Builders of die bonders and small laser machines need to move a work holder quickly between points on a level plane and stop it there to within a few micrometres. They want an XY linear motor stage that bolts into the machine as one unit, works from the drives already in their cabinet and can be serviced on site. It works indoors at 18 to 28 °C, level, in clean air inside the machine's guard.

The machine plate has four M6 threads, 127 mm apart across and 210 mm front to back, and may be drilled for cable fixings. The work holder has two rows of five M4 screws at 24 mm pitch, the rows 84 mm apart front to back. Each axis has a three-phase servo drive with a 310 V bus, 3 A continuous and 9 A peak, with 5 V feedback and 24 V inputs. Cables leave at the front.

We build motion equipment. We have machining, grinding, assembly and winding in house, and regular suppliers for castings, mouldings, extrusions, pressings, sheet metal, heat treatment, plating and circuit boards.

| Need | Target or limit |
|---|---|
| Volume | 500 a year |
| Travel | at least 110 mm across, 75 mm front to back |
| Payload | 5 kg |
| Speed | 1 m/s on each axis |
| Acceleration | 3 g with 1 kg, 2 g with 5 kg |
| Duty | two 20 mm steps a second on each axis at 2 g with 1 kg, all day |
| Repeatability | ±3 µm from both directions |
| Height error over the travel | 80 µm |
| Room swept, without leads to cabinet | 320 wide, 380 deep, 125 mm high |
| Mass | 22 kg |
| End of travel | 5 kg coasting in at 1 m/s does no damage |
| Electrical safety | moving metal earthed; windings tested at 1500 V |
| Works cost | €2,500 |

**Design reasoning**

**Which axis carries which**

The machine's bolt pattern is longer front to back, so the lower axis runs that way and the crosswise axis rides on it. The lower motor then moves nearly everything. I allow 4.2 kg for the lower carriage with its coils, 4.0 kg for the upper base, 2.4 kg for the table and 0.5 kg for chains and cables. With 1 kg of payload that is about 12.1 kg, and 3 g asks for 12.1 × 29.4 = 356 N. With 5 kg it is 16.1 kg, and 2 g asks for 316 N. The upper axis moves about 7.5 kg at most, so it needs 147 N.

For the duty, a 20 mm step at 20 m/s² lasts 63 ms and takes 242 N below. Twice a second, that is 242 × √(0.063/0.5) = 86 N RMS. I aim for 110 N continuous and 380 N peak below, and 50 and 180 N above.

**Motor and guide as one problem**

An ironless motor has no cogging and no pull, but it needs magnets on both sides of the coil: 104 instead of 52 for the two axes. The cost limit decides against it. A flat iron-core motor needs one row of magnets, and its attraction can do useful work. At about 1 T over the lower tooth faces, 2,510 mm² in all, the pull is roughly 1,000 N; I take 1,050 N below and 540 N above, to be measured. That force seats the carriage on its balls. With the table at its end of travel, 7.4 kg sits 64 mm off centre and tips the lower carriage with 4.6 N·m. The pull, acting at the 56 mm half-spacing of the feet, holds it down with 59 N·m.

For the guides, bought rails would mean four rails and eight blocks, and their seats would still have to be ground flat and parallel. I grind the raceways straight into the base. Each base is one piece of 420 stainless with two channels, and each carriage has two feet that run in them with 1 mm of air on each side. Four rows of 4 mm balls per axis run between gothic arches of 0.52 ball diameters, so every row carries up and down, and rows on opposite flanks take side loads from either direction. Some 119 loaded balls share the lower pull and weight, about 10 N each. The price is that a worn raceway means a new base.

Aluminium bases would save mass but cannot serve as raceways, and the mass limit allows steel. The lower base's section is 170 × 26 less its bed and channels, 3,152 mm². Over 270 mm that is 6.6 kg.

The lower motor has nine wound teeth at 12 mm pitch over magnets at 9 mm pitch, with a stack 50 mm wide. The upper has six teeth and 36 mm. They give about 46 and 32 N/A, so with a little saturation the peaks need 8.4 and 5.8 A, against the drive's 9 A. Magnets 3 mm thick stand in shallow grooves in a steel plate under a 0.3 mm stainless cover. The magnetic gap is 0.9 mm, which leaves 0.6 mm of running clearance. The tracks outlast the travel: with the table against its bumpers, the upper core still ends 0.65 mm inside the last magnet's edge.

Each carriage is hollow and the core hangs from its roof on dovetail bars. That nests the coil unit inside the carriage and keeps the stack low: 54 mm to the upper base and 103 mm to the table face.

The balls return through slots in the feet. Moulded acetal caps turn them, a flat keeper closes the slots, and a bent wire behind each loaded row keeps the balls in when the carriage is off its base.

**Ends of travel**

Sixteen kilograms at 1 m/s is 8 J. The lower urethane rods have 14 mm of free length and take it in about 4 mm, so the force rises to 2 × 8/0.004 = 4,000 N; I design for 4,500 N. Most of each rod is sunk in its block, which saves base length. The upper bumpers see 4 J and about 3,000 N, on an upright plate 5 mm thick. At its foot the stress is 3,000 × 14/(38.6 × 5²/6) = 261 MPa. That is at the limit for 6061, so this plate is 7075.

If a free stage is tilted while it is carried, 11 kg can run 85 mm and trap a hand. So each axis has a transport lock, an M3 screw in a red sleeve 8 mm across. The lower carriage is pushed to the rear and the table to the right, against their bumpers, and the sleeve is screwed to the base's side behind the end of the home switch's vane, with 0.5 mm of play. With the stage on end, 11 kg lean on the lower sleeve with 108 N, 11.5 mm out from the base. That pulls on the screw with 108 × 11.5/4 = 310 N, and a stainless M3 bears about 2,200 N. The stage leaves the works locked. Once it lies on the machine plate, each lock moves to a second thread near the end of its base, where the vane doesn't reach.

**Feedback and cables**

An optical scale is bonded to the side of each base and the readhead hangs from the carriage, 0.8 mm away. Its 0.5 µm steps divide the repeatability band well. A slotted photo switch and a long vane tell the drive which side of home it is on. Vane, switch bracket, readhead bracket and socket bracket are the same on both axes, which doubles their batches.

Seven cables run through a long drag chain at the left. Three go on through a short chain behind the upper base, up to a plate on the table. The short chain bends at about 19 mm, so its 3.6 mm motor cable bends at five diameters. A larger loop would be kinder to the cable but would raise the table's plate, already the highest point at 113 mm. Motor and Hall cables end in keyed plugs at each carriage, so they can be changed without opening the axis.

**Making and assembling 500 a year**

Bases and carriages are milled, hardened and ground; at this number no casting tool pays. The 86,000 laminations a year, in two sizes, do justify stamping dies, and 4,000 return caps in two sizes justify moulds. Keepers are flat and are laser cut from acetal sheet. Switch and socket brackets, vanes, tray and chain plate are laser cut and bent; the readhead bracket has a thick pad and is milled. Balls, magnets, scales, readheads, switches, chains and plugs are bought.

The tracks are bonded and screwed into their bases from below. Coil unit, caps, balls and keepers go into the upturned carriage, which then slides on from the end, so the balls carry it before the magnets pull. Stops follow. The upper base is dowelled to the lower carriage with eight M5 screws in its channels before the table slides on. Chains and cables come last. For service, taking off one stop lets a carriage run out; the table's readhead comes off first, to pass the chain tray, and so does a lock parked at that end, to let the vane pass. The machine screws lie in the lower channels, each pair reached with the carriage at the far end.

**What is met and what is owed**

- Travel: met, 128 and 85 mm between bumpers for 110 and 75.
- Payload: met; the feet stay seated with 5 kg centred on the table at the end of travel. At 2 g some 12 N·m join the 4.6, against 59.
- Speed: 1 m/s is the motors' rating; to be tested.
- Acceleration: not shown yet with 1 kg. The lower axis is the slower, at 380/12.1 = 31 m/s², 3.2 g on the estimated masses. That is only 7% in hand before friction, so it is to be confirmed by test on weighed parts; if it falls short, the lower carriage must lose steel. With 5 kg both give about 2.4 g.
- Duty: met if the motors reach their continuous ratings, 86 N of 110 N below and 25 N of 50 N above; the ratings are to be tested. The chain cables' life at 7,200 steps an hour is to be worked out.
- Repeatability: open, because of the warming described below. It and the height error are to be tested, with the stage warm from its duty.
- Room: met, about 280 × 338 × 113 mm swept of 320 × 380 × 125.
- Mass: met, 19 kg estimated of 22.
- End impact: to be tested; the stops are sized for a coasting load, but at a friction of 0.15 their M4 screws hold them against only some 3,100 N below and 2,100 N above, of 4,500 and 3,000 N. Each stop needs dowels or a step in its base to bear on.
- Electrical safety: earthing met, by a lug on each carriage and the upper base's screws; the 1500 V test is to be done on every coil unit.
- Cost: not costed, which must be done before release. The single-sided motors, ground-in raceways and shared brackets serve it.
- Machine and holder screws, and cables to the front: met as given.
- Drives: met on continuous current, 2.4 and 1.6 A of 3 A, and on the upper peak. The lower peak, 8.4 of 9 A, hangs on a thrust per ampere still to be measured; if that is low, the coils need more turns.
- Service on site: met for carriages and plugged cables; the raceways' life has yet to be worked out.

These weak spots are not settled. The guides are open, so they need the clean air they were promised. Long running at full rated thrust may warm the stack by 25 to 30 K and cost accuracy. The duty makes half that heat, and 12 K stretches 100 mm of steel by 12 µm, against ±3 µm. Cooling or a temperature correction must be added. The bumpers are not sized for a runaway at peak thrust, so the buyer must be asked for travel limits in the drives. There is no holding brake. The cables must be a grade sold for five diameters. The chain plate stands 10 mm above the table face at the rear, so a holder that overhangs there must clear it; we still need its outline from the buyer. The transport locks help only if they are put back before the stage is lifted off the machine plate. The stage needs a warning label that says so. The lower lock must wait until the rear machine screws are out, since the locked carriage covers them.

design.py (build123d, millimetres) builds the pieces and their assembly, and ends with product, the parts list, where each made piece names the folder of its shop programs. Its other words: bodies: what moves as one, the first standing still; joins: how the copies of a body hold; joints: a tree, each at 0 in the pose drawn; stops: copies that meet at the end of a range; loops: pins that close a linkage; cables: drawn only; order: each copy with the way it comes from, and how far; show: about six seconds of the product at work; stands: false if it is held, hung or bolted down; mounted: what a wall, door or bench holds; in_place: wound, tied or threaded where it sits; carries: the load of its use; yearly: how many are made in a year; spec: the ratings, loads, sizes and flows of such a product; drives: what moves each axis; tools: tool points with their payload. Part 1 of 3:

FILE: design.py
"""Stacked XY linear motor stage with raceways ground straight into its steel bases.

Each axis has a frame of its own: X along the travel, Y across, Z up. Scale, readhead and
cables are on its +Y side, home switch and vane on its -Y side.
"""

from dataclasses import dataclass
from math import acos, asin, atan2, ceil, cos, degrees, dist, pi, radians, sin, tan

from build123d import *


# ---------------------------------------------------------------- screws and holes
PITCH = {2.5: 0.45, 3: 0.5, 4: 0.7, 5: 0.8}  # ISO metric coarse
CLEARANCE = {2.5: 2.9, 3: 3.4, 4: 4.5, 5: 5.5, 6: 6.6}
COUNTERBORE = {3: 6.5, 4: 8, 5: 9.5, 6: 11}
CAP_HEAD = {3: (5.5, 2.5), 4: (7, 3), 5: (8.5, 4)}  # ISO 4762: head, key
BUTTON_HEAD = {2.5: (4.7, 1.4, 1.5), 3: (5.7, 1.65, 2), 4: (7.6, 2.2, 2.5)}  # ISO 7380: head, height, key
SUNK_HEAD = 6.72  # ISO 10642 M3
HEX_KEY, HEX_HEAD = 5.5, 2  # ISO 4017 M3
LEAD_IN = 0.3
EDGE = 0.5  # chamfer on the long edges
DRILL_ANGLE = 118
DRAFT = 1

# ---------------------------------------------------------------- ball guide, both axes
BALL = 4  # graded in steps of 1 um, which sets the preload of each row
BALL_PITCH = 4.46  # the spacers are graded to leave 1 to 2 free in a circuit, too little for one to topple
BALL_PLAY = 0.5  # in the return passages
SPACER_D, SPACER_L = 3.2, 2.2  # cupped on both sides
FOOT_GAP = 1  # between a foot and each wall of its channel
ARCH_R, CONTACT = 0.52 * BALL, 45  # gothic arch: radius of each flank, and the angle at which it bears
RELIEF_W, RELIEF_DEPTH = 1.4, 3  # at the root of each raceway: wheel run-out, and room for the ball retainer
RUN_IN, RUN_IN_SLOPE = 0.3, 0.2  # each raceway widens so much toward its ends
FLOOR_R = 1.5
TURN_R = 4  # of the ball path in a return cap
PASSAGE = BALL + BALL_PLAY
CAP_L, CAP_TOP = 8, 3.5  # cap slot: length, and its roof above the balls' centres
CAP_GAP, CAP_LIP_START = 0.3, 3.6
WIRE_D, WIRE_WRAP, WIRE_BEND, WIRE_LEG, WIRE_HOLE = 0.8, 60, 1.2, 2.8, 0.85  # ball retainer; it follows each turn for so many degrees
WIRE_R, WIRE_SUNK = TURN_R + (PASSAGE + WIRE_D) / 2, WIRE_BEND + WIRE_LEG - PASSAGE / 2
WIRE_PLAY, WIRE_BED = 0.15, 75  # its bed in a cap: room behind it, and degrees
GREASE_WAY, GREASE_GROOVE, PORT_DEPTH = 1.5, 2, 8  # width of the ways; depths of the caps' groove and of the ports
CAP_PEG, PEG_PLAY, CAP_PLAY, CAP_WALL = 3, 0.15, 0.2, 1.6
TOE_T, TOE_INSET = 2.5, 6.5  # steel wall before each cap, and its distance from the channel's walls
KEEPER_T, KEEPER_PLAY = 2.5, 0.3
KEEPER_SCREW_INSET = 8
BELLY = 1.5  # underside of a carriage above the ribs
NOTCH_PITCH, NOTCH_W, NOTCH_DEPTH, NOTCH_FLOOR, NOTCH_R = 30, 11, 8.6, 3.5, 3.2
NOTCH_XS = (-NOTCH_PITCH, 0, NOTCH_PITCH)
NOTCH_THREAD, END_THREAD = 4.3, 4  # depths
RECESS_R, SHOULDER_EDGE = 4.2, 0.5
FLANK_HOLE_INSET, FLANK_HOLE_Z = 10, 2  # M2.5 near each corner of the lower carriage

# ---------------------------------------------------------------- linear motor, both axes
BED_DEPTH, TRACK_PLAY, STOP_PLAY = 8, 0.4, 0.2
BACK_T, FENCE_H, MAGNET_PLAY = 4.5, 0.7, 0.2  # back iron, and the fences that space the magnets
MAGNET_W, MAGNET_T, POLE_PITCH = 7.5, 3, 9  # north and south up in turn
COVER_T, COVER_R = 0.3, 1
MAGNET_GAP = 0.9
TRACK_SCREW_XS = (-100, -50, 0, 50, 100)
TOOTH_PITCH, TOOTH_W, TOOTH_H, YOKE_H = 12, 5, 13.5, 8  # three teeth to four poles
LAMINATION_T = 0.5
PILOT_D = 2
LINER_T, LINER_PLAY, LINER_R, LINER_COLLAR = 0.25, 0.1, 0.5, 2  # insulation round each tooth and under the yoke
COIL_BUILD, COIL_H = 2.95, 12.5
SENSOR_D, SENSOR_LEAD, SENSOR_BEND = 2, 1, 4  # the thermistors' sleeve and lead
POT_END, POT_SIDE, POT_H, POT_R, POT_SKIN = 1, 5, 21, 3, 1.5  # resin beyond the core, its height, corners, and cover at the rebate
BAR_W, BAR_H, BAR_BEVEL_H, BAR_BEVEL = 10, 6, 2.5, 30
BAR_PLAY = 0.05  # the glue line in the dovetail
# End teeth and the core's place make its cogging cancel that of the carriage's end walls.
END_TOOTH_W, END_TOOTH_GAP, CORE_X = 2.6, 1, -7.5
CORE_Z = MAGNET_GAP + MAGNET_T + BACK_T - BED_DEPTH
ROOF_Z = CORE_Z + TOOTH_H + YOKE_H
POCKET_SIDE, POCKET_R = 6, 4.5
BAY_L, BAY_W = 14, 26  # room for the Hall board's parts
BOARD_L, BOARD_W, BOARD_T, BOARD_R, BOARD_HOLES = 14, 42, 1.6, 3, 35
BOARD_SEAT, BOARD_THREAD, BOARD_HOLE = 3.5, 4.2, 2.7
SOCKET_Y, SOCKET_BEND = -7, 10  # the board's socket, and the bend of the lead above it
SENSOR_PADS = (-3.5, -2.8)  # where the thermistors' lead is soldered into the board
MOTOR_BORE, HALL_BORE, MOTOR_LEAD_X = 5.5, 4, 14  # ways through the neck, between the holes of the flange
GROOVE_W, GROOVE_DEPTH = 10, 5  # room for the bend of the motor's cores
BUSH_BORE, BUSH_L, BUSH_PROUD, BUSH_PRESS = 4, 13, 2, 0.05  # lines the motor lead's way
WASHER_D, WASHER_HOLE, WASHER_T, WASHER_SPLIT = 6.2, 3.4, 0.8, 0.25  # DIN 127 B M3, as tightened
LUG_D, LUG_HOLE, LUG_T, LUG_L, LUG_BARREL, LUG_BARREL_L = 5.6, 3.2, 0.8, 10, 3.2, 5  # DIN 46234 3-1

# ---------------------------------------------------------------- sockets on each carriage: Micro-Fit 3.0, two rows
MOTOR_WAYS, HALL_WAYS, WAY_PITCH = 4, 6, 3
SHELL_W, SHELL_L, SHELL_BACK, SHELL_WALL, SHELL_PLAY = 6.85, 17, 7, 0.7, 0.15  # the socket; so much of it stands behind the bracket
EAR_W, EAR_T, EAR_REACH, EAR_STOP = 4, 0.8, 2, 1.4  # its snap arms, and the stops behind them
PLUG_L, PLUG_NOSE, PLUG_KEY, LATCH_W, LATCH_GAP, LATCH_REACH, BARB, BARB_L = 7.5, 6.5, 1, 3, 1, 3, 0.6, 2
PANEL_NOTCH_X, PANEL_X, PANEL_T, PANEL_TOP, PANEL_YS = -NOTCH_PITCH / 2, -5, 1.5, 27, (-9, 13)  # the bracket; y counts from the base's side
PANEL_TAB_W, PANEL_TAB_R = NOTCH_W - 0.4, 3.5
PLUG_Y, PLUG_Z = {MOTOR_WAYS: -3.2, HALL_WAYS: 7.2}, 17.5

# ---------------------------------------------------------------- feedback, both axes
SCALE_L, SCALE_H, SCALE_T, SCALE_DROP = 145, 10, 1, 8
LABEL_L, LABEL_H, LABEL_T, LABEL_R, LABEL_X, LABEL_DROP = 25, 9, 0.5, 0.5, -73, 7  # rating plate of the lower base
HEAD_L, HEAD_H, HEAD_T, HEAD_GAP, HEAD_HOLES = 35, 13.5, 10, 0.8, 18
HEAD_X = NOTCH_PITCH / 2
HEAD_Y = SCALE_T + HEAD_GAP + HEAD_T / 2
HEAD_TOP = HEAD_H / 2 - SCALE_DROP
HEAD_BRACKET_T, HEAD_BRACKET_R, HEAD_BRACKET_ROOT, HEAD_THREAD = 2.5, 3.5, 8, 6
HEAD_SLOT = 1  # the gap is set in these slots, with a spanner from the side
TAB_W, TAB_REACH, TAB_HOLE, TAB_SLOT, TAB_ROOT, TAB_R = 9, 18.3, 14.2, 0.4, 9.5, 2.5  # tabs in the notches, from the base's side
VANE_T, VANE_DROP = 1.5, 8
SWITCH_OUT = 11.5  # middle of switch and vane, from the base's side
SWITCH_L, SWITCH_W, SWITCH_H, SWITCH_FOOT = 12.5, 13, 11.5, 3.5
SWITCH_TOWER, SWITCH_SLOT, SWITCH_HOLES = 6, 5, 7
SWITCH_NOSE, SWITCH_X = -10.5, -1.2  # its towers' end and its screws, from the middle of the bracket
SWITCH_TAPS = [(SWITCH_X + j * SWITCH_HOLES, SWITCH_OUT + k * SWITCH_HOLES / 2) for j in (0, 1) for k in (-1, 1)]
BRACKET_L, BRACKET_H, BRACKET_W, BRACKET_T, BRACKET_DROP = 32, 16, 18.5, 2.5, 18.5
BRACKET_SLOT_L, BRACKET_SLOT_X, BRACKET_SLOT_DROP = 10, 7.5, 6.5
BRACKET_SCREW_XS = (-6.5, 10.5)
BRACKET_THREAD = 4.3  # depth
SHEET_R = 1  # at the free corners of bent pieces

# ---------------------------------------------------------------- stops
BLOCK_T, BLOCK_H, BLOCK_BEVEL, BLOCK_SCREWS, BLOCK_CBORE = 13, 22, 1.5, 21.5, 10
BUTTON_D, BUTTON_PROUD, BUTTON_Y, BUTTON_Z = 10, 6, BLOCK_SCREWS / 2, 14.5
BUTTON_ROOM, BUTTON_SUNK, BUTTON_SEAT, BUTTON_PRESS = 12, 8, 3, 0.4  # most of a lower bumper lies in its block, with room to bulge
VENT_D, VENT_Z = 2.5, 17.5  # lets the air out behind it, and a pin in to push it out
STOP_T, STOP_H, STOP_R, STOP_FOOT_L, STOP_FOOT_H, STOP_ROOT_R = 5, 25.5, 3, 15, 5, 1
STOP_SCREW_X, STOP_SCREW_Y = 10, 15
BUMPER_D, BUMPER_L, BUMPER_SEAT, BUMPER_BORE, BUMPER_Y, BUMPER_Z = 12, 8, 3, 6, 7.5, 19
LOCK_D, LOCK_L, LOCK_PLAY, LOCK_PARK_X = 8, 16, 0.5, 110  # transport lock: a sleeve on the base's side, parked out of the vane's reach

# ---------------------------------------------------------------- faces that carry
FOOT_HOLE_XS, FOOT_HOLE_Y, FOOT_CBORE = (-105, 105), 63.5, 7  # ISO 4762 M6 into the machine, reached with the carriage at the far end
STACK_X, STACK_YS, STACK_CBORE = 50, (-55, -34.5, 34.5, 55), 5  # M5, upper base to lower carriage
DOWEL_D, DOWEL_L, DOWEL_X, DOWEL_Y, DOWEL_DEPTH, DOWEL_PRESS = 4, 10, 40, 24, 7, 0.02  # ISO 2338
DOWEL_SEAT, DOWEL_PILOT = 4.8, 3.6  # in the carriage a pin's chamfer stops on the step to the pilot hole
DOWEL_SLIP, DOWEL_SLOT = 0.03, 0.6  # in the upper base one hole is drawn out toward the other
TABLE_PITCH, TABLE_ROWS, TABLE_HOLES = 24, 84, 5  # M4 for the work holder
TABLE_RELIEF_W, TABLE_RELIEF = 50, 0.5


@dataclass(frozen=True)
class Slide:
    """The sizes in which the two axes differ. A carriage's heights count from the top of the ribs."""

    length: float
    width: float
    height: float
    rib: float
    bed: float
    channel_depth: float
    ball_drop: float
    stop_l: float  # what a stop takes of the bed
    bumper_reach: float  # from the base's end to the bumpers' faces
    carriage_l: float
    top: float
    flange_w: float
    flange_t: float
    flange_r: float
    neck_r: float
    shoulder_h: float
    slope: float
    recess_w: float
    recess_depth: float
    end_holes: tuple  # thread, distance from the foot's middle, height
    port: int  # which of them takes the grease
    pocket_l: float
    teeth: int
    stack: float
    bar_xs: tuple
    bar_holes: float
    motor_grip: float  # steel under the motor screws' heads
    magnets: int
    track_grip: float
    switch_x: float
    scale_x: float
    at: float  # where the carriage stands

    inner = property(lambda s: s.bed / 2 + s.rib)
    outer = property(lambda s: s.width / 2 - s.rib)
    channel = property(lambda s: s.outer - s.inner)
    foot_y = property(lambda s: (s.outer + s.inner) / 2)
    flank = property(lambda s: s.outer - FOOT_GAP)
    keeper_z = property(lambda s: -s.ball_drop - PASSAGE / 2)
    sole = property(lambda s: s.keeper_z - KEEPER_T)
    race_l = property(lambda s: s.carriage_l - 2 * (TOE_T + CAP_L))
    turn_y = property(lambda s: s.channel / 2 - FOOT_GAP / 2 - TURN_R)
    keeper_w = property(lambda s: 2 * (s.turn_y - TURN_R) + PASSAGE)
    keeper_xs = property(lambda s: [k * (s.race_l / 2 - KEEPER_SCREW_INSET) for k in (-1, 0, 1)])
    neck_z = property(lambda s: s.top - s.flange_t - s.neck_r)
    neck_y = property(lambda s: s.flank + (s.neck_r - (s.neck_z - s.shoulder_h) * cos(radians(s.slope))) / sin(radians(s.slope)))
    core_l = property(lambda s: s.teeth * TOOTH_PITCH + 2 * (END_TOOTH_GAP + END_TOOTH_W))
    tooth_xs = property(lambda s: [(k - (s.teeth - 1) / 2) * TOOTH_PITCH for k in range(s.teeth)])
    sheets = property(lambda s: round(s.stack / LAMINATION_T))
    pocket_w = property(lambda s: s.stack + 2 * POCKET_SIDE)
    board_x = property(lambda s: (s.pocket_l - BOARD_L - 1) / 2)
    rebate_run = property(lambda s: MOTOR_LEAD_X - CORE_X - s.tooth_xs[0])  # the cores lie in a rebate of the resin, from the first coil to the neck
    sensor_y = property(lambda s: -s.stack / 2 - LINER_COLLAR - SENSOR_D / 2)
    sensor_lead_x = property(lambda s: (CORE_X + s.core_l / 2 + POT_END + s.pocket_l / 2 - BAY_L) / 2)
    grease_ways = property(lambda s: [(k * (s.race_l + CAP_L) / 2, j * (s.foot_y + s.end_holes[s.port][1])) for k in (-1, 1) for j in (-1, 1)])
    motor_holes = property(lambda s: [(x, k * s.bar_holes / 2) for x in s.bar_xs for k in (-1, 1)])
    notch_holes = property(lambda s: [(x, k * (s.width / 2 - TAB_HOLE)) for k in (-1, 1) for x in NOTCH_XS])
    panel_hole = property(lambda s: (PANEL_NOTCH_X, s.width / 2 - TAB_HOLE))
    track_l = property(lambda s: s.length - 2 * s.stop_l - 1)
    track_w = property(lambda s: s.bed - 2 * TRACK_PLAY)
    stop_w = property(lambda s: s.bed - 2 * STOP_PLAY)
    stroke = property(lambda s: s.length - 2 * s.bumper_reach - s.carriage_l + 2 * s.recess_depth)
    lock_x = property(lambda s: s.stroke / 2 - NOTCH_PITCH - TAB_W / 2 - LOCK_D / 2 - LOCK_PLAY)  # behind the vane, with the carriage against its bumpers at +X


LOWER = Slide(
    length=270,
    width=170, height=26, rib=10, bed=54, channel_depth=11, ball_drop=5.5,
    stop_l=BLOCK_T, bumper_reach=BLOCK_T + BUTTON_PROUD,
    carriage_l=154, top=28, flange_w=122, flange_t=6, flange_r=4, neck_r=4, shoulder_h=5, slope=19,
    recess_w=64, recess_depth=3.5, end_holes=((2.5, -13, 2), (4, 0, 3.5), (2.5, 13, 2)),
    port=1, pocket_l=134, teeth=9, stack=50, bar_xs=tuple(CORE_X + 3 * k * TOOTH_PITCH for k in (-1, 0, 1)), bar_holes=40, motor_grip=2.8,
    magnets=27, track_grip=12, switch_x=35, scale_x=37.5,
    at=-11.5,
)
UPPER = Slide(
    length=260, width=140, height=19, rib=9, bed=39, channel_depth=10, ball_drop=4.5,
    stop_l=STOP_FOOT_L, bumper_reach=STOP_T + BUMPER_L,
    carriage_l=114, top=30, flange_w=102, flange_t=9, flange_r=2, neck_r=3, shoulder_h=5.5, slope=24,
    recess_w=52, recess_depth=4, end_holes=tuple((2.5, y, 2.5) for y in (-10.5, -3.5, 3.5, 10.5)),
    port=1, pocket_l=98, teeth=6, stack=36, motor_grip=3.6, magnets=25, track_grip=6, scale_x=HEAD_X,
    bar_xs=(-24, 24), bar_holes=28, switch_x=-40.5, at=18,
)
UPPER_Y = LOWER.length / 2 + LOWER.at
UPPER_Z = LOWER.height + LOWER.top

# ---------------------------------------------------------------- drag chains and what carries them
LINK_PITCH, LINK_W, LINK_H, LINK_INSIDE, LINK_BAR_T, LINK_PIN, LINK_PLAY = 18, 37, 18, 30, 2, 5, 0.15
BAR_SLOT, BAR_SLOT_YS = 1.5, (9.5, 12.5)  # the two windows at the hinge of a link's opening crossbar
END_LIFT = 0.4  # a moving end holds the links this far off its plate
END_L, END_TIP_H, END_SLOT_L, END_ROWS, END_SCREWS = 27.5, 9, 7, (7, 21), 20
LONG_LINKS, LONG_BEND, LONG_BARS = 19, 42, (9, 16)  # count, most degrees a link, inner and outer crossbar
SHORT_LINKS, SHORT_BEND, SHORT_BARS = 15, 58, (7, 10)
LONG_X, LONG_START, LONG_END = -123.5, 45.5, 123  # its middle; first pivot; last pivot, from the upper base's middle
SHORT_Y, SHORT_START, SHORT_END = 103.5, -45, -9.5  # its middle and first pivot on the upper base; last pivot on the table
PLATE_L, PLATE_T, PLATE_TOP, PLATE_REACH, PLATE_SCREWS, PLATE_THREAD = 76, 3, 40, 123, 64, 5.8
PLATE_SPARE = 8  # a further hole for another make of chain end
TRAY_T, TRAY_R = 3, 3
TRAY_EAR, TRAY_EAR_H, TRAY_FRONT, TRAY_NECK = 6, 14, 89, 99
TRAY_SCREW_XS, TRAY_SCREW_Z, TRAY_THREAD = (-124, -112, 106, 118), 7.5, 6.2
LOWER_MOTOR_CABLE, UPPER_MOTOR_CABLE, ENCODER_CABLE, SIGNAL_CABLE = 4.7, 3.6, 3.5, 3  # chain grade, for a radius of 5 diameters
MOTOR_CORE, EARTH_CORE = 1.5, 1.8
TIE_LOOP, TIE_W, TIE_T, TIE_HEAD = 9.8, 2.5, 1, 4

STACK_HOLES = [(k * STACK_X, y) for k in (-1, 1) for y in STACK_YS]
DOWELS = [(k * DOWEL_X, DOWEL_Y) for k in (-1, 1)]
BLOCK_HOLES = [(k * (LOWER.length - BLOCK_T) / 2, j * BLOCK_SCREWS) for k in (-1, 1) for j in (-1, 0, 1)]
STOP_HOLES = [(k * (UPPER.length / 2 - STOP_SCREW_X), j * STOP_SCREW_Y) for k in (-1, 1) for j in (-1, 1)]
FOOT_HOLES = [(x, k * FOOT_HOLE_Y) for k in (-1, 1) for x in FOOT_HOLE_XS]
WORK_HOLES = [((j - TABLE_HOLES // 2) * TABLE_PITCH, k * TABLE_ROWS / 2) for k in (-1, 1) for j in range(TABLE_HOLES)]
BLOCK_THREAD, STOP_THREAD, KEEPER_THREAD = 9.2, 6.2, 6.4  # depths
PLATE_SCREW_Z = UPPER.top - UPPER.flange_t / 2
PLATE_ROW = SHORT_END - END_ROWS[1]
PLATE_HOLES = [(k * x, SHORT_Y + y) for k in (1, -1) for x, y in ((PLATE_ROW, -END_SCREWS / 2), (PLATE_ROW, END_SCREWS / 2), (PLATE_ROW, 0), (PLATE_ROW + PLATE_SPARE, 0))]
TRAY_TAPS = [(LONG_X + k * END_SCREWS / 2, LONG_END - END_ROWS[1]) for k in (-1, 1)] + [(SHORT_START - END_ROWS[1], SHORT_Y + k * END_SCREWS / 2) for k in (-1, 1)]

UP = (Align.CENTER, Align.CENTER, Align.MIN)
DOWN = (Align.CENTER, Align.CENTER, Align.MAX)
FLIP = Rot(180, 0, 0)


# ================================================================ shared features
def drill_depth(thread, depth):
    """Full-diameter depth of the tap drill under a blind thread."""
    return depth + 1.6 * PITCH[thread]


def blind_hole(d, depth, pilot, pilot_depth):
    """A cutter that points down from the origin: lead-in, thread or reamed seat, pilot and drill point."""
    r, p = d / 2, pilot / 2
    point = pilot_depth + p / tan(radians(DRILL_ANGLE / 2))
    with BuildPart(mode=Mode.PRIVATE) as cutter:
        with BuildSketch(Plane.XZ):
            Polygon((0, 0), (0, -point), (p, -pilot_depth), (p, -depth), (r, -depth), (r, -LEAD_IN), (r + LEAD_IN, 0), align=None)
        revolve(axis=Axis.Z)
    return cutter.part


def tapped(thread, depth):
    return blind_hole(thread, depth, thread - PITCH[thread], drill_depth(thread, depth))


def through_hole(d, depth):
    """A cutter for a tapped or reamed hole that runs out, with its lead-in."""
    with BuildPart(mode=Mode.PRIVATE) as cutter:
        Cylinder(d / 2, depth, align=DOWN)
        Cone(d / 2, d / 2 + LEAD_IN, LEAD_IN, align=DOWN)
    return cutter.part


def raceway():
    """Section of a raceway about its balls' centre; the steel lies toward +X."""
    off = ARCH_R - BALL / 2
    with BuildSketch(mode=Mode.PRIVATE) as arch:
        for k, mode in ((-1, Mode.ADD), (1, Mode.INTERSECT)):
            with Locations((-off * cos(radians(CONTACT)), k * off * sin(radians(CONTACT)))):
                Circle(ARCH_R, mode=mode)
        Rectangle(FOOT_GAP / 2 + RELIEF_DEPTH, RELIEF_W, align=(Align.MIN, Align.CENTER))
    return arch.sketch


def ball_rows(s):
    """Each loaded row: its y, and the way from it into the base."""
    return [(k * (s.foot_y + j * (s.turn_y + TURN_R)), k * j) for k in (-1, 1) for j in (1, -1)]


def run_ins(s, length, z):
    """Cutters for the ends of the four raceways, where the balls come under load."""
    with BuildPart(mode=Mode.PRIVATE) as cone:
        Cone(BALL / 2 - RUN_IN, BALL / 2 + RUN_IN, 2 * RUN_IN / RUN_IN_SLOPE, align=DOWN)
    return [Pos(k * length / 2, y, z) * Rot(0, k * 90, 0) * cone.part for k in (-1, 1) for y, _ in ball_rows(s)]


def folded(t, run, rise):
    """Section of a sheet bent square at a radius of one thickness, its outer corner at the origin."""
    with BuildSketch(mode=Mode.PRIVATE) as section:
        Polygon((0, 0), (run, 0), (run, t), (t, t), (t, rise), (0, rise), align=None)
        fillet(section.vertices().sort_by_distance((t, t))[0], t)
        fillet(section.vertices().sort_by_distance((0, 0))[0], 2 * t)
    return section.sketch


# ================================================================ bases
def base_body(s):
    """Four ribs with a raceway each, two channels and the bed of the magnet track. Underside at z = 0."""
    with BuildPart() as base:
        with BuildSketch(Plane.YZ) as section:
            Rectangle(s.width, s.height, align=(Align.CENTER, Align.MIN))
            with Locations((0, s.height)):
                Rectangle(s.bed, 2 * BED_DEPTH, mode=Mode.SUBTRACT)
            with Locations((-s.foot_y, s.height), (s.foot_y, s.height)):
                RectangleRounded(s.channel, 2 * s.channel_depth, FLOOR_R, mode=Mode.SUBTRACT)
            levels = section.vertices().group_by(Axis.Y)
            chamfer(levels[0] + levels[-1], EDGE)
            with Locations([Pos(y, s.height - s.ball_drop) * Rot(0, 0, 90 - 90 * into) for y, into in ball_rows(s)]):
                add(raceway(), mode=Mode.SUBTRACT)
        extrude(amount=s.length / 2, both=True)
        add(run_ins(s, s.length, s.height - s.ball_drop), mode=Mode.SUBTRACT)
        with BuildSketch() as plan:
            Rectangle(s.length, s.width)
            chamfer(plan.vertices(), EDGE)
        extrude(amount=s.height, mode=Mode.INTERSECT)
        with Locations([Pos(x, 0) * FLIP for x in TRACK_SCREW_XS]):
            CounterBoreHole(CLEARANCE[4] / 2, COUNTERBORE[4] / 2, s.height - BED_DEPTH - s.track_grip, s.height)
        side_taps = [s.switch_x + x for x in BRACKET_SCREW_XS] + [s.lock_x, LOCK_PARK_X]  # home switch; transport lock, in use and parked
        with Locations([Pos(x, -s.width / 2, s.height - BRACKET_SLOT_DROP) * Rot(90, 0, 0) for x in side_taps]):
            add(tapped(3, BRACKET_THREAD), mode=Mode.SUBTRACT)
    return base.part


def make_lower_base():
    s = LOWER
    with BuildPart() as base:
        add(base_body(s))
        with Locations([(x, y, s.height - s.channel_depth) for x, y in FOOT_HOLES]):
            CounterBoreHole(CLEARANCE[6] / 2, COUNTERBORE[6] / 2, FOOT_CBORE, s.height)
        with Locations([(x, y, s.height - BED_DEPTH) for x, y in BLOCK_HOLES]):
            add(tapped(4, BLOCK_THREAD), mode=Mode.SUBTRACT)
    return base.part


def make_upper_base():
    s = UPPER
    with BuildPart() as base:
        add(base_body(s))
        with Locations([(x, y, s.height - s.channel_depth) for x, y in STACK_HOLES]):
            CounterBoreHole(CLEARANCE[5] / 2, COUNTERBORE[5] / 2, STACK_CBORE, s.height)
        with Locations([(x, y, s.height - BED_DEPTH) for x, y in STOP_HOLES]):
            add(tapped(4, STOP_THREAD), mode=Mode.SUBTRACT)
        with Locations([Pos(x, s.width / 2, TRAY_SCREW_Z) * Rot(-90, 0, 0) for x in TRAY_SCREW_XS]):
            add(tapped(4, TRAY_THREAD), mode=Mode.SUBTRACT)
        with Locations([Pos(x, y) * FLIP for x, y in DOWELS]):  # a slip fit on the dowels
            add(blind_hole(DOWEL_D + DOWEL_SLIP, DOWEL_DEPTH, DOWEL_D - 0.2, DOWEL_DEPTH + 1), mode=Mode.SUBTRACT)
        with BuildSketch():
            with Locations(DOWELS[1]):
                SlotCenterToCenter(DOWEL_SLOT, DOWEL_D + DOWEL_SLIP)
        extrude(amount=DOWEL_DEPTH, mode=Mode.SUBTRACT)
    return base.part


# ================================================================ carriages
def carriage_body(s):
    """Flange, neck, sloping shoulders and two feet, hollowed for the coil unit. z = 0 is the top of the ribs."""
    slope, under = radians(s.slope), s.top - s.flange_t
    neck_foot = (s.neck_y - s.neck_r * sin(slope), s.neck_z - s.neck_r * cos(slope))
    edge = [(s.flank - SHOULDER_EDGE * cos(slope), s.shoulder_h + SHOULDER_EDGE * sin(slope)), (s.flank, s.shoulder_h - SHOULDER_EDGE / (cos(slope) - sin(slope)))]
    feet = (-s.foot_y, s.foot_y)
    with BuildPart() as carriage:
        with BuildSketch(Plane.YZ):
            with BuildLine():
                Polyline(neck_foot, *edge, (s.flank, s.sole), (s.inner + FOOT_GAP, s.sole), (s.inner + FOOT_GAP, BELLY), (0, BELLY))
                Polyline((0, s.top), (s.flange_w / 2, s.top), (s.flange_w / 2, under), (s.neck_y, under))
                ThreePointArc((s.neck_y, under), (s.neck_y - s.neck_r, s.neck_z), neck_foot)
                mirror(about=Plane.YZ)
            make_face()
            with Locations([Pos(y, -s.ball_drop) * Rot(0, 0, 90 + 90 * into) for y, into in ball_rows(s)]):
                add(raceway(), mode=Mode.SUBTRACT)
            with Locations([(y, s.keeper_z) for y in feet]):  # seat of the keeper
                Rectangle(s.keeper_w, KEEPER_T, align=(Align.CENTER, Align.MAX), mode=Mode.SUBTRACT)
            with Locations([(y + k * (s.turn_y - TURN_R), PASSAGE / 2 - s.ball_drop) for y in feet for k in (-1, 1)]):  # ball returns
                RectangleRounded(PASSAGE, PASSAGE + BALL / 2, BALL / 2, align=(Align.CENTER, Align.MAX), mode=Mode.SUBTRACT)
        extrude(amount=s.carriage_l / 2, both=True)
        # slots for the return caps, and the toes that close them
        cap_roof = CAP_TOP - s.ball_drop
        with Locations([(k * (s.race_l + CAP_L) / 2, 0, cap_roof) for k in (-1, 1)]):
            Box(CAP_L, s.width, s.height, align=DOWN, mode=Mode.SUBTRACT)
        for k in (-1, 1):
            with Locations([(k * (s.carriage_l - TOE_T) / 2, y, cap_roof) for y in feet]):
                Box(TOE_T, s.channel, s.height, align=DOWN, mode=Mode.SUBTRACT)
                Box(TOE_T, s.channel - 2 * TOE_INSET, cap_roof - s.sole, align=DOWN)
        add(run_ins(s, s.race_l, -s.ball_drop), mode=Mode.SUBTRACT)
        # the flange's corners, the recess that the bumpers meet, the notches for vane, readhead, earth and sockets
        with BuildSketch(Plane.XY.offset(under)):
            Rectangle(s.carriage_l, s.flange_w)
            RectangleRounded(s.carriage_l, s.flange_w, s.flange_r, mode=Mode.SUBTRACT)
        extrude(amount=s.flange_t, mode=Mode.SUBTRACT)
        with BuildSketch():
            with Locations([(k * (s.carriage_l / 2 - s.recess_depth + CAP_L), 0) for k in (-1, 1)]):
                RectangleRounded(2 * CAP_L, s.recess_w, RECESS_R)
        extrude(amount=s.top, mode=Mode.SUBTRACT)
        with BuildSketch(Plane.XY.offset(NOTCH_FLOOR)):
            with Locations([(x, k * s.flank) for x in NOTCH_XS for k in (-1, 1)] + [(PANEL_NOTCH_X, s.flank)]):
                RectangleRounded(NOTCH_W, 2 * NOTCH_DEPTH, NOTCH_R)
        extrude(amount=s.neck_z - NOTCH_FLOOR, mode=Mode.SUBTRACT)
        # room for the coil unit and the Hall board
        with BuildSketch():
            with Locations((-BAY_L / 2, 0)):
                RectangleRounded(s.pocket_l - BAY_L, s.pocket_w, POCKET_R)
            RectangleRounded(s.pocket_l, BAY_W, POCKET_R)
            with Locations((MOTOR_LEAD_X, s.pocket_w / 2)):
                RectangleRounded(GROOVE_W, 2 * GROOVE_DEPTH, RECESS_R)
        extrude(amount=ROOF_Z, mode=Mode.SUBTRACT)
        with BuildSketch():
            RectangleRounded(s.pocket_l, s.pocket_w, POCKET_R)
        extrude(amount=BOARD_SEAT, mode=Mode.SUBTRACT)
        for x, bore in ((MOTOR_LEAD_X, MOTOR_BORE), (s.board_x, HALL_BORE)):
            with Locations(Pos(x, 0, s.neck_z) * Rot(-90, 0, 0)):
                Cylinder(bore / 2, s.neck_y, align=UP, mode=Mode.SUBTRACT)
        # holes
        with Locations([(x, y, s.top) for x, y in s.motor_holes]):
            CounterBoreHole(CLEARANCE[3] / 2, COUNTERBORE[3] / 2, s.top - ROOF_Z - s.motor_grip, s.top - ROOF_Z + 1)
        with Locations([(x, y, NOTCH_FLOOR) for x, y in (*s.notch_holes, s.panel_hole)]):
            add(tapped(3, NOTCH_THREAD), mode=Mode.SUBTRACT)
        with Locations([Pos(x, y, s.keeper_z) * FLIP for x in s.keeper_xs for y in feet]):
            add(tapped(3, KEEPER_THREAD), mode=Mode.SUBTRACT)
        with Locations([Pos(s.board_x, k * BOARD_HOLES / 2, BOARD_SEAT) * FLIP for k in (-1, 1)]):
            add(tapped(2.5, BOARD_THREAD), mode=Mode.SUBTRACT)
        for n, (thread, offset, z) in enumerate(s.end_holes):  # a grease port over each cap; the others are for wipers, which are an option
            pilot_depth = PORT_DEPTH if n == s.port else drill_depth(thread, END_THREAD)
            with Locations([Pos(k * s.carriage_l / 2, j * (s.foot_y + offset), z) * Rot(0, k * 90, 0) for k in (-1, 1) for j in (-1, 1)]):
                add(blind_hole(thread, END_THREAD, thread - PITCH[thread], pilot_depth), mode=Mode.SUBTRACT)
        with Locations([(x, y, cap_roof) for x, y in s.grease_ways]):  # from each port down to its cap
            Cylinder(GREASE_WAY / 2, s.end_holes[s.port][2] - cap_roof, align=UP, mode=Mode.SUBTRACT)
    return carriage.part


def make_lower_carriage():
    s = LOWER
    with BuildPart() as carriage:
        add(carriage_body(s))
        with Locations([(y, -x, s.top) for x, y in STACK_HOLES]):
            add(through_hole(5, s.flange_t + 1), mode=Mode.SUBTRACT)
        with Locations([(y, -x, s.top) for x, y in DOWELS]):  # P7, which grips the dowels
            add(blind_hole(DOWEL_D - DOWEL_PRESS, DOWEL_SEAT, DOWEL_PILOT, DOWEL_SEAT + 1), mode=Mode.SUBTRACT)
        with Locations([Pos(j * (s.carriage_l / 2 - FLANK_HOLE_INSET), k * s.flank, FLANK_HOLE_Z) * Rot(-k * 90, 0, 0) for j in (-1, 1) for k in (-1, 1)]):
            add(tapped(2.5, END_THREAD), mode=Mode.SUBTRACT)
    return carriage.part


def make_table():
    s = UPPER
    with BuildPart() as table:
        add(carriage_body(s))
        with Locations((0, 0, s.top)):
            Box(s.carriage_l, TABLE_RELIEF_W, TABLE_RELIEF, align=DOWN, mode=Mode.SUBTRACT)
        with Locations([(x, y, s.top) for x, y in WORK_HOLES]):
            add(through_hole(4, s.flange_t + 1), mode=Mode.SUBTRACT)
        with Locations([Pos(k * PLATE_SCREWS / 2, s.flange_w / 2, PLATE_SCREW_Z) * Rot(-90, 0, 0) for k in (-1, 1)]):
            add(tapped(3, PLATE_THREAD), mode=Mode.SUBTRACT)
    return table.part


# ================================================================ ball circuits
def turn_passages(s):
    """The two half turns in a return cap, each with the bed of a ball retainer, open toward the keeper. z = 0 is the balls' centre."""
    with BuildPart(mode=Mode.PRIVATE) as turn:
        with BuildSketch(Plane.YZ):
            with Locations((TURN_R, 0)):
                Circle(PASSAGE / 2)
                Rectangle(PASSAGE, PASSAGE / 2, align=(Align.CENTER, Align.MAX))
        revolve(axis=Axis.Z, revolution_arc=-180)
        with BuildSketch(Plane.YZ):
            with Locations((TURN_R, -PASSAGE / 2)):
                Rectangle(PASSAGE / 2 + WIRE_D + WIRE_PLAY, (PASSAGE + WIRE_D) / 2, align=Align.MIN)
        revolve(axis=Axis.Z, revolution_arc=-WIRE_BED)
    one = Pos(0, s.turn_y) * turn.part
    return [one, one.mirror(Plane.XZ)]


def return_cap(s):
    """Turns the balls of both flanks of a foot; its lips back the retainers in the base's raceways. It starts at x = 0."""
    length, half = CAP_L - CAP_PLAY, s.channel / 2 - CAP_GAP
    with BuildPart() as cap:
        with BuildSketch(mode=Mode.PRIVATE) as plan:
            Rectangle(length, 2 * half, align=(Align.MIN, Align.CENTER))
        extrude(plan.sketch, amount=CAP_TOP, taper=DRAFT)
        extrude(plan.sketch, amount=-PASSAGE / 2)
        with BuildSketch(Plane.YZ.offset(CAP_LIP_START)):
            with GridLocations(2 * (s.turn_y + TURN_R), 0, 2, 1):
                Circle(BALL / 2 - CAP_GAP)
        extrude(amount=length - CAP_LIP_START - CAP_GAP)
        add(turn_passages(s), mode=Mode.SUBTRACT)
        with BuildSketch(Plane.XY.offset(CAP_TOP)):  # cored out
            with Locations((length / 2, 0)):
                RectangleRounded(length - 2 * CAP_WALL, s.keeper_w - 2 * (PASSAGE + CAP_WALL), 1)
        extrude(amount=CAP_WALL - CAP_TOP - PASSAGE / 2, taper=DRAFT, mode=Mode.SUBTRACT)
        with BuildSketch(Plane.XY.offset(CAP_TOP)):  # leads the grease into both turns
            with Locations((length / 2, 0)):
                SlotOverall(2 * s.turn_y - BALL, GREASE_WAY, rotation=90)
        extrude(amount=-GREASE_GROOVE, taper=DRAFT, mode=Mode.SUBTRACT)
        with Locations((CAP_L / 2, 0, -PASSAGE / 2)):  # the peg that the keeper locates
            Cylinder(CAP_PEG / 2, KEEPER_T - 0.5, align=DOWN)
        chamfer(cap.faces().sort_by(Axis.Z)[0].edges(), LEAD_IN)
    return cap.part


def retainer_leg(s):
    """Where a ball retainer's leg stands, from the middle of its circuit."""
    wrap = radians(WIRE_WRAP)
    return s.race_l / 2 + WIRE_R * sin(wrap) + WIRE_BEND * cos(wrap), WIRE_R * cos(wrap) - WIRE_BEND * sin(wrap)


def retainer_holes(s):
    x, y = retainer_leg(s)
    return [(k * x, j * (s.turn_y + y)) for k in (-1, 1) for j in (-1, 1)]


def ball_retainer(s):
    """A wire behind the loaded row: it holds the balls off the base, and leads them into the turns on a tangent."""
    half, wrap, (x, y) = s.race_l / 2, radians(WIRE_WRAP), retainer_leg(s)
    with BuildPart() as wire:
        with BuildLine() as path:
            Line((-half, WIRE_R), (half, WIRE_R))
            for k in (-1, 1):
                turn = TangentArc((k * half, WIRE_R), (k * (half + WIRE_R * sin(wrap)), WIRE_R * cos(wrap)), tangent=(k, 0))
                knee = TangentArc(turn @ 1, (k * x, y, -WIRE_BEND), tangent=turn % 1)
                Line(knee @ 1, (k * x, y, -WIRE_BEND - WIRE_LEG))
        with BuildSketch(Plane((x, y, -WIRE_BEND - WIRE_LEG))):
            Circle(WIRE_D / 2)
        sweep(path=path.wire())
    return wire.part


def keeper_outline(s):
    """Corners of the keeper, counter-clockwise."""
    waist, wide = s.keeper_w / 2 - KEEPER_PLAY, s.channel / 2 - FOOT_GAP
    inner, end = s.race_l / 2 + KEEPER_PLAY, s.race_l / 2 + CAP_L - KEEPER_PLAY
    half = [(inner, -waist), (inner, -wide), (end, -wide), (end, wide), (inner, wide), (inner, waist)]
    return half + [(-x, -y) for x, y in half]


def keeper(s):
    """Closes the return passages and holds caps and retainers. z = 0 is the face with the countersinks."""
    with BuildPart() as plate:
        with BuildSketch():
            Polygon(*keeper_outline(s), align=None)
            with GridLocations(s.race_l + CAP_L, 0, 2, 1):
                Circle((CAP_PEG + PEG_PLAY) / 2, mode=Mode.SUBTRACT)
        extrude(amount=-KEEPER_T)
        with Locations([(x, y, -KEEPER_T) for x, y in retainer_holes(s)]):  # the caps hold the retainers' legs on the floors of these holes
            Hole(WIRE_HOLE / 2, WIRE_SUNK)
        with Locations([(x, 0) for x in s.keeper_xs]):
            CounterSinkHole(CLEARANCE[3] / 2, SUNK_HEAD / 2, KEEPER_T, 90)
    return plate.part


def ball_count(s):
    """As many as go round freely: in the turns they run on the outer wall, and their pitch is a chord."""
    return int(2 * s.race_l / BALL_PITCH + pi / asin(BALL_PITCH / (2 * TURN_R + BALL_PLAY)))


def ball_chain(s):
    """Balls with a polymer spacer between each two."""
    with BuildPart() as chain:
        with BuildSketch(mode=Mode.PRIVATE) as path:
            SlotCenterToCenter(s.race_l, 2 * TURN_R)
        centres = [path.wire() @ ((k + 0.5) / ball_count(s)) for k in range(ball_count(s))]
        with Locations(centres):
            Sphere(BALL / 2, rotation=(0, 0, 90))
        with Locations([Plane((a + b) / 2, x_dir=(0, 0, 1), z_dir=b - a) for a, b in zip(centres, centres[1:] + centres[:1])]):
            Cylinder(SPACER_D / 2, SPACER_L)
    return chain.part


# ================================================================ linear motors
def magnet_plate(s):
    """Back iron of the track, with a groove for each magnet."""
    with BuildPart() as plate:
        Box(s.track_l, s.track_w, BACK_T + FENCE_H, align=UP)
        with BuildSketch(Plane.XY.offset(BACK_T)):
            with GridLocations(POLE_PITCH, 0, s.magnets, 1):
                Rectangle(MAGNET_W + MAGNET_PLAY, s.track_w)
        extrude(amount=FENCE_H, mode=Mode.SUBTRACT)
        with Locations([(x, 0) for x in TRACK_SCREW_XS]):
            Hole(4 / 2, BACK_T + FENCE_H)
    return plate.part


def magnet(s):
    with BuildPart() as block:
        Box(MAGNET_W, s.stack, MAGNET_T, align=UP)
        chamfer(block.edges().filter_by(Axis.Y), LEAD_IN)
    return block.part


def track_cover(s):
    with BuildPart() as cover:
        with BuildSketch():
            RectangleRounded(s.track_l, s.track_w, COVER_R)
        extrude(amount=COVER_T)
    return cover.part


def bar_section(play=0.0):
    """Corners of a core bar, counter-clockwise; its narrow face lies at 0."""
    wide = BAR_W / 2 + play
    narrow = wide - BAR_BEVEL_H * tan(radians(BAR_BEVEL))
    half = [(wide, -BAR_H - play), (wide, -BAR_BEVEL_H), (narrow, 0)]
    return half + [(-x, y) for x, y in reversed(half)]


def lamination_outline(s):
    """Corners of a lamination, counter-clockwise: the teeth point down to y = 0, the back has the bars' dovetails."""
    back, edge, end_tooth = TOOTH_H + YOKE_H, s.core_l / 2, s.core_l / 2 - END_TOOTH_W
    corners = [(-edge, 0), (-end_tooth, 0), (-end_tooth, TOOTH_H)]
    for x in s.tooth_xs:
        corners += [(x - TOOTH_W / 2, TOOTH_H), (x - TOOTH_W / 2, 0), (x + TOOTH_W / 2, 0), (x + TOOTH_W / 2, TOOTH_H)]
    corners += [(end_tooth, TOOTH_H), (end_tooth, 0), (edge, 0), (edge, back)]
    dovetail = bar_section(BAR_PLAY)
    for x in reversed(s.bar_xs):
        corners += [(x - CORE_X + u, back + v) for u, v in dovetail[2::-1] + dovetail[:2:-1]]
    return corners + [(-edge, back)]


def lamination_pilots(s):
    return [(x - CORE_X, TOOTH_H + YOKE_H / 2) for x in (s.bar_xs[0] + TOOTH_PITCH, s.bar_xs[-1] - TOOTH_PITCH)]


def lamination(s):
    """One sheet of the core. The two holes take the die's pilots and the stacking jig's pins."""
    with BuildPart() as sheet:
        with BuildSketch():
            Polygon(*lamination_outline(s), align=None)
            with Locations(lamination_pilots(s)):
                Circle(PILOT_D / 2, mode=Mode.SUBTRACT)
        extrude(amount=LAMINATION_T)
    return sheet.part


def core_bar(s):
    """Is glued into a dovetail of the stack; the motor screws draw it against the pocket's roof."""
    with BuildPart() as bar:
        with BuildSketch(Plane.YZ):
            Polygon(*bar_section(), align=None)
        extrude(amount=s.stack / 2, both=True)
        with GridLocations(s.bar_holes, 0, 2, 1):
            add(through_hole(3, BAR_H), mode=Mode.SUBTRACT)
    return bar.part


def round_tooth(s, out):
    """Outline at a distance outside the bore of a coil liner."""
    with BuildSketch(mode=Mode.PRIVATE) as outline:
        RectangleRounded(TOOTH_W + 2 * (LINER_PLAY + out), s.stack + 2 * (LINER_PLAY + LINER_R + out), LINER_R + out)
    return outline.sketch


def coil_liner(s):
    """The coil is wound on this sleeve, whose collar lies between it and the yoke. z = 0 is the yoke."""
    with BuildPart() as liner:
        with BuildSketch():
            Rectangle(TOOTH_PITCH, s.stack + 2 * LINER_COLLAR)
        extrude(amount=-LINER_T)
        extrude(round_tooth(s, LINER_T), amount=-TOOTH_H)
        extrude(round_tooth(s, 0), amount=-TOOTH_H, mode=Mode.SUBTRACT)
    return liner.part


def coil(s):
    """The winding of one tooth. z = 0 lies against the collar of its liner."""
    with BuildPart() as winding:
        with BuildSketch():
            add(round_tooth(s, LINER_T + COIL_BUILD))
            add(round_tooth(s, LINER_T), mode=Mode.SUBTRACT)
        extrude(amount=-COIL_H)
    return winding.part


def make_winding_thermistor():
    """Three PTC beads in one sleeve, on the end turns of a coil of each phase. Its lead ends at x = 0, pointing to +Y."""
    with BuildPart() as sensor:
        with BuildSketch(Plane.YZ.offset(-SENSOR_BEND)):
            Circle(SENSOR_D / 2)
        extrude(amount=-3 * TOOTH_PITCH)
        with BuildSketch(Plane.YZ.offset(-SENSOR_BEND)):
            Circle(SENSOR_LEAD / 2)
        revolve(axis=Axis((-SENSOR_BEND, SENSOR_BEND, 0), (0, 0, 1)), revolution_arc=90)
    return sensor.part


def sensor_place(s):
    """In the frame of the core."""
    return Pos(s.sensor_lead_x - CORE_X, s.sensor_y, TOOTH_H - LINER_T + SENSOR_D / 2)


def potting(s):
    """The resin round coils, teeth and thermistors. z = 0 is the face of the teeth."""
    with BuildPart() as resin:
        with BuildSketch():
            RectangleRounded(s.core_l + 2 * POT_END, s.stack + 2 * POT_SIDE, POT_R)
        extrude(amount=POT_H)
        with BuildSketch(Plane.XZ):
            Polygon(*lamination_outline(s), align=None)
            with Locations([(x - CORE_X, TOOTH_H + YOKE_H) for x in s.bar_xs]):
                Polygon(*bar_section(BAR_PLAY), align=None)
        extrude(amount=s.stack / 2, both=True, mode=Mode.SUBTRACT)
        with BuildSketch():
            with GridLocations(TOOTH_PITCH, 0, s.teeth, 1):
                add(round_tooth(s, LINER_T))
        extrude(amount=TOOTH_H, mode=Mode.SUBTRACT)
        with Locations((0, 0, TOOTH_H)):
            Box(s.teeth * TOOTH_PITCH, s.stack + 2 * LINER_COLLAR, LINER_T, align=DOWN, mode=Mode.SUBTRACT)
        with Locations([(x, 0, TOOTH_H - LINER_T) for x in s.tooth_xs]):
            add(coil(s), mode=Mode.SUBTRACT)
        with Locations(sensor_place(s) * Pos(-SENSOR_BEND, 0)):
            Box(3 * TOOTH_PITCH, SENSOR_D / 2, SENSOR_D / 2, align=(Align.MAX, Align.CENTER, Align.MAX), mode=Mode.SUBTRACT)
        with Locations(sensor_place(s)):
            add(make_winding_thermistor(), mode=Mode.SUBTRACT)
        with Locations((s.tooth_xs[0], s.stack / 2 + POT_SKIN, TOOTH_H + POT_SKIN)):
            Box(s.rebate_run + GROOVE_W / 2, POT_SIDE, YOKE_H, align=Align.MIN, mode=Mode.SUBTRACT)
    return resin.part


def make_hall_board():
    """Three Hall latches at the end of the coil unit."""
    with BuildPart() as board:
        with BuildSketch():
            RectangleRounded(BOARD_L, BOARD_W, BOARD_R)
            with GridLocations(0, BOARD_HOLES, 1, 2):
                Circle(BOARD_HOLE / 2, mode=Mode.SUBTRACT)
        extrude(amount=BOARD_T)
    return board.part


def make_earth_lug():
    """Its barrel points to +Y."""
    with BuildPart() as lug:
        with BuildSketch():
            Circle(LUG_D / 2)
            Rectangle(LUG_BARREL, LUG_L, align=(Align.CENTER, Align.MIN))
            Circle(LUG_HOLE / 2, mode=Mode.SUBTRACT)
        extrude(amount=LUG_T)
        with BuildSketch(Plane.XZ.offset(-LUG_L)):
            with Locations((0, (LUG_BARREL + LUG_T) / 2)):
                Circle(LUG_BARREL / 2)
        extrude(amount=LUG_BARREL_L)
    return lug.part


def make_earth_washer():
    with BuildPart() as washer:
        with BuildSketch():
            Circle(WASHER_D / 2)
            Circle(WASHER_HOLE / 2, mode=Mode.SUBTRACT)
            Rectangle(WASHER_D, WASHER_SPLIT, align=(Align.MIN, Align.CENTER), mode=Mode.SUBTRACT)
        extrude(amount=WASHER_T)
    return washer.part


def make_lead_bush():
    """It stands out over both edges of the motor lead's way."""
    with BuildPart() as bush:
        Cylinder((MOTOR_BORE + BUSH_PRESS) / 2, BUSH_L, align=UP)
        Hole(BUSH_BORE / 2)
    return bush.part


def make_lower_ball_retainer(): return ball_retainer(LOWER)
def make_upper_ball_retainer(): return ball_retainer(UPPER)
def make_lower_return_cap(): return return_cap(LOWER)
def make_upper_return_cap(): return return_cap(UPPER)
def make_lower_keeper(): return keeper(LOWER)
def make_upper_keeper(): return keeper(UPPER)
def make_lower_ball_chain(): return ball_chain(LOWER)
def make_upper_ball_chain(): return ball_chain(UPPER)
def make_lower_magnet_plate(): return magnet_plate(LOWER)
def make_upper_magnet_plate(): return magnet_plate(UPPER)
def make_lower_magnet(): return magnet(LOWER)
def make_upper_magnet(): return magnet(UPPER)
def make_lower_track_cover(): return track_cover(LOWER)
def make_upper_track_cover(): return track_cover(UPPER)
def make_lower_lamination(): return lamination(LOWER)
def make_upper_lamination(): return lamination(UPPER)
def make_lower_core_bar(): return core_bar(LOWER)
def make_upper_core_bar(): return core_bar(UPPER)
def make_lower_coil_liner(): return coil_liner(LOWER)
def make_upper_coil_liner(): return coil_liner(UPPER)
def make_lower_coil(): return coil(LOWER)
def make_upper_coil(): return coil(UPPER)
def make_lower_potting(): return potting(LOWER)
def make_upper_potting(): return potting(UPPER)


# ================================================================ sockets and plugs
# These lie along X, with their origin on the back of the bracket; the plug comes from -X, its latch on +Y.
def shell_h(ways):
    return SHELL_W + (ways / 2 - 2) * WAY_PITCH


def cut_out(ways):
    """Width and height of a socket's window."""
    return SHELL_W + 2 * SHELL_PLAY, shell_h(ways) + 2 * (EAR_REACH + SHELL_PLAY)


def keyed(ways, play):
    """Section of a socket's mouth, or with play of a plug's nose."""
    with BuildSketch(mode=Mode.PRIVATE) as section:
        Rectangle(SHELL_W - 2 * (SHELL_WALL + play), shell_h(ways) - 2 * (SHELL_WALL + play))
        chamfer(section.vertices().group_by(Axis.X)[0], PLUG_KEY)
    return section.sketch

def panel_socket(ways):
    """It snaps into the bracket from behind."""
    front, side = SHELL_BACK - SHELL_L, shell_h(ways) / 2
    arm, catch = side + EAR_REACH, -PANEL_T - SHELL_PLAY / 3
    with BuildPart() as socket:
        with Locations((front, 0)):
            Box(SHELL_L, SHELL_W, 2 * side, align=(Align.MIN, Align.CENTER, Align.CENTER))
        with BuildSketch(Plane.XZ):
            Polygon(
                (front, side), (front + EAR_T, side), (front + EAR_T, arm - EAR_T), (-PANEL_T / 3, arm - EAR_T), (-PANEL_T / 3, arm),
                (catch, arm), (catch, arm + BARB), (catch - BARB_L, arm), (front, arm), align=None,
            )
            with Locations((0, side)):
                Rectangle(EAR_STOP, EAR_REACH + EAR_STOP, align=Align.MIN)
            mirror(about=Plane.XZ)
        extrude(amount=EAR_W / 2, both=True)
        with BuildSketch():
            with Locations((front + LATCH_REACH, SHELL_W / 2)):
                Polygon((-BARB_L, 0), (0, 0), (0, LATCH_GAP - SHELL_PLAY), align=None)
        extrude(amount=LATCH_W / 2, both=True)
        with BuildSketch(Plane.YZ.offset(front)):
            add(keyed(ways, 0))
        extrude(amount=PLUG_NOSE + SHELL_PLAY, mode=Mode.SUBTRACT)
    return socket.part


def cable_plug(ways):
    """The end of a chain cable, with the shrouded contacts."""
    face, hook = SHELL_BACK - SHELL_L, LATCH_REACH + SHELL_PLAY / 3
    with BuildPart() as plug:
        with Locations((face, 0)):
            Box(PLUG_L, SHELL_W, shell_h(ways), align=(Align.MAX, Align.CENTER, Align.CENTER))
        with BuildSketch(Plane.YZ.offset(face)):
            add(keyed(ways, SHELL_PLAY / 3))
        extrude(amount=PLUG_NOSE)
        with BuildSketch():
            with Locations((face, SHELL_W / 2)):
                Polygon(
                    (-PLUG_L, 0), (EAR_T - PLUG_L, 0), (EAR_T - PLUG_L, LATCH_GAP), (hook, LATCH_GAP), (hook, LATCH_GAP - SHELL_PLAY - BARB),
                    (hook + BARB_L, LATCH_GAP), (hook + BARB_L, LATCH_GAP + EAR_T), (-PLUG_L, LATCH_GAP + EAR_T), align=None,
                )
        extrude(amount=LATCH_W / 2, both=True)
    return plug.part


def make_motor_socket(): return panel_socket(MOTOR_WAYS)
def make_hall_socket(): return panel_socket(HALL_WAYS)
def make_motor_plug(): return cable_plug(MOTOR_WAYS)
def make_hall_plug(): return cable_plug(HALL_WAYS)


def make_socket_bracket():
    """Its tab fills a notch, which keeps it from turning. The origin lies on the plane of the base's side."""
    (inner, outer), start = PANEL_YS, PANEL_NOTCH_X - PANEL_TAB_W / 2
    with BuildPart() as bracket:
        with BuildSketch(Plane.XZ.offset(-outer)):
            with Locations(Pos(PANEL_X, NOTCH_FLOOR) * Rot(0, 0, 90)):
                add(folded(PANEL_T, PANEL_TOP - NOTCH_FLOOR, PANEL_X - start))
        extrude(amount=outer - inner)
        fillet(bracket.edges().filter_by(Axis.X).group_by(Axis.Z)[-1], SHEET_R)
        with BuildSketch(Plane.XY.offset(NOTCH_FLOOR)) as tab:
            with Locations((PANEL_NOTCH_X, -TAB_REACH)):
                Rectangle(PANEL_TAB_W, TAB_REACH + inner, align=(Align.CENTER, Align.MIN))
            fillet(tab.vertices().group_by(Axis.Y)[0], PANEL_TAB_R)
            with Locations((PANEL_NOTCH_X, -TAB_HOLE)):
                Circle(CLEARANCE[3] / 2, mode=Mode.SUBTRACT)
        extrude(amount=PANEL_T)
        with BuildSketch(Plane.YZ.offset(PANEL_X)):
            for ways, y in PLUG_Y.items():
                with Locations((y, PLUG_Z)):
                    Rectangle(*cut_out(ways))
        extrude(amount=-PANEL_T, mode=Mode.SUBTRACT)
    return bracket.part


# ================================================================ stops
def make_stop_block():
    """Closes the lower bed. Its outer face is at x = 0."""
    with BuildPart() as block:
        Box(BLOCK_T, LOWER.stop_w, BLOCK_H, align=(Align.MIN, Align.CENTER, Align.MIN))
        chamfer(block.edges().filter_by(Axis.X).group_by(Axis.Z)[-1], BLOCK_BEVEL)
        with Locations([(BLOCK_T / 2, k * BLOCK_SCREWS, BLOCK_H) for k in (-1, 0, 1)]):
            CounterBoreHole(CLEARANCE[4] / 2, COUNTERBORE[4] / 2, BLOCK_CBORE, BLOCK_H)
        with Locations([Pos(BLOCK_T, k * BUTTON_Y, BUTTON_Z) * Rot(0, 90, 0) for k in (-1, 1)]):
            CounterBoreHole((BUTTON_D - BUTTON_PRESS) / 2, BUTTON_ROOM / 2, BUTTON_SUNK, BUTTON_SUNK + BUTTON_SEAT)
        with Locations([Pos(0, k * BUTTON_Y, VENT_Z) * Rot(0, 90, 0) for k in (-1, 1)]):
            Hole(VENT_D / 2)
    return block.part


def make_stop_button():
    """z = 0 is the inner face of its block."""
    with BuildPart() as button:
        with Locations((0, 0, BUTTON_PROUD)):
            Cylinder(BUTTON_D / 2, BUTTON_PROUD + BUTTON_SUNK + BUTTON_SEAT, align=DOWN)
        chamfer(button.edges().filter_by(GeomType.CIRCLE), EDGE)
    return button.part


def make_stop_plate():
    """An upright plate on a foot, for the upper bed. Its outer face is at x = 0."""
    with BuildPart() as stop:
        with BuildSketch(Plane.XZ) as side:
            Polygon((0, 0), (STOP_FOOT_L, 0), (STOP_FOOT_L, STOP_FOOT_H), (STOP_T, STOP_FOOT_H), (STOP_T, STOP_H), (0, STOP_H), align=None)
            fillet(side.vertices().sort_by_distance((STOP_T, STOP_FOOT_H))[0], STOP_ROOT_R)
        extrude(amount=UPPER.stop_w / 2, both=True)
        fillet(stop.edges().filter_by(Axis.X).group_by(Axis.Z)[-1], STOP_R)
        with Locations([(STOP_SCREW_X, k * STOP_SCREW_Y) for k in (-1, 1)]):
            Hole(CLEARANCE[4] / 2, STOP_FOOT_H)
        with Locations([Pos(STOP_T, k * BUMPER_Y, BUMPER_Z) * Rot(0, 90, 0) for k in (-1, 1)]):
            add(through_hole(3, STOP_T), mode=Mode.SUBTRACT)
    return stop.part


def make_bumper():
    """Urethane of 95 Shore A, which stops the table short of the screw's head."""
    lean = tan(radians(DRAFT))
    with BuildPart() as bumper:
        with BuildSketch(Plane.XZ) as half:
            Polygon(
                (CLEARANCE[3] / 2, 0), (BUMPER_D / 2, 0), (BUMPER_D / 2 - BUMPER_L * lean, BUMPER_L),
                (BUMPER_BORE / 2 + (BUMPER_L - BUMPER_SEAT) * lean, BUMPER_L), (BUMPER_BORE / 2, BUMPER_SEAT), (CLEARANCE[3] / 2 + BUMPER_SEAT * lean, BUMPER_SEAT),
                align=None,
            )
            fillet(half.vertices().group_by(Axis.Y)[-1], 0.6)
        revolve(axis=Axis.Z)
    return bumper.part


def make_lock_sleeve():
    """Holds a carriage by its vane while the stage is carried. z = 0 lies against the base's side."""
    with BuildPart() as sleeve:
        Cylinder(LOCK_D / 2, LOCK_L, align=UP)
        Hole(CLEARANCE[3] / 2)
    return sleeve.part


# ================================================================ encoder and home switch
# These have their origin on the plane of the base's side, with +Y outward and z = 0 at the top of the ribs.
def make_scale():
    with BuildPart() as scale_strip:
        with Locations((0, SCALE_T / 2, -SCALE_DROP)):
            Box(SCALE_L, SCALE_T, SCALE_H)
    return scale_strip.part


def make_rating_plate():
    with BuildPart() as plate:
        with BuildSketch(Plane.XZ):
            with Locations((0, -LABEL_DROP)):
                RectangleRounded(LABEL_L, LABEL_H, LABEL_R)
        extrude(amount=-LABEL_T)
    return plate.part


def make_readhead():
    with BuildPart() as head:
        with Locations((0, HEAD_Y, -SCALE_DROP)):
            Box(HEAD_L, HEAD_T, HEAD_H)
        chamfer(head.edges().filter_by(Axis.Y), 1)
        with Locations((0, SCALE_T + HEAD_GAP, -SCALE_DROP)):  # window
            Box(HEAD_L / 3, 1, SCALE_H / 2, mode=Mode.SUBTRACT)
        with Locations([(k * HEAD_HOLES / 2, HEAD_Y, HEAD_TOP) for k in (-1, 1)]):
            Hole(3 / 2, HEAD_THREAD)
    return head.part
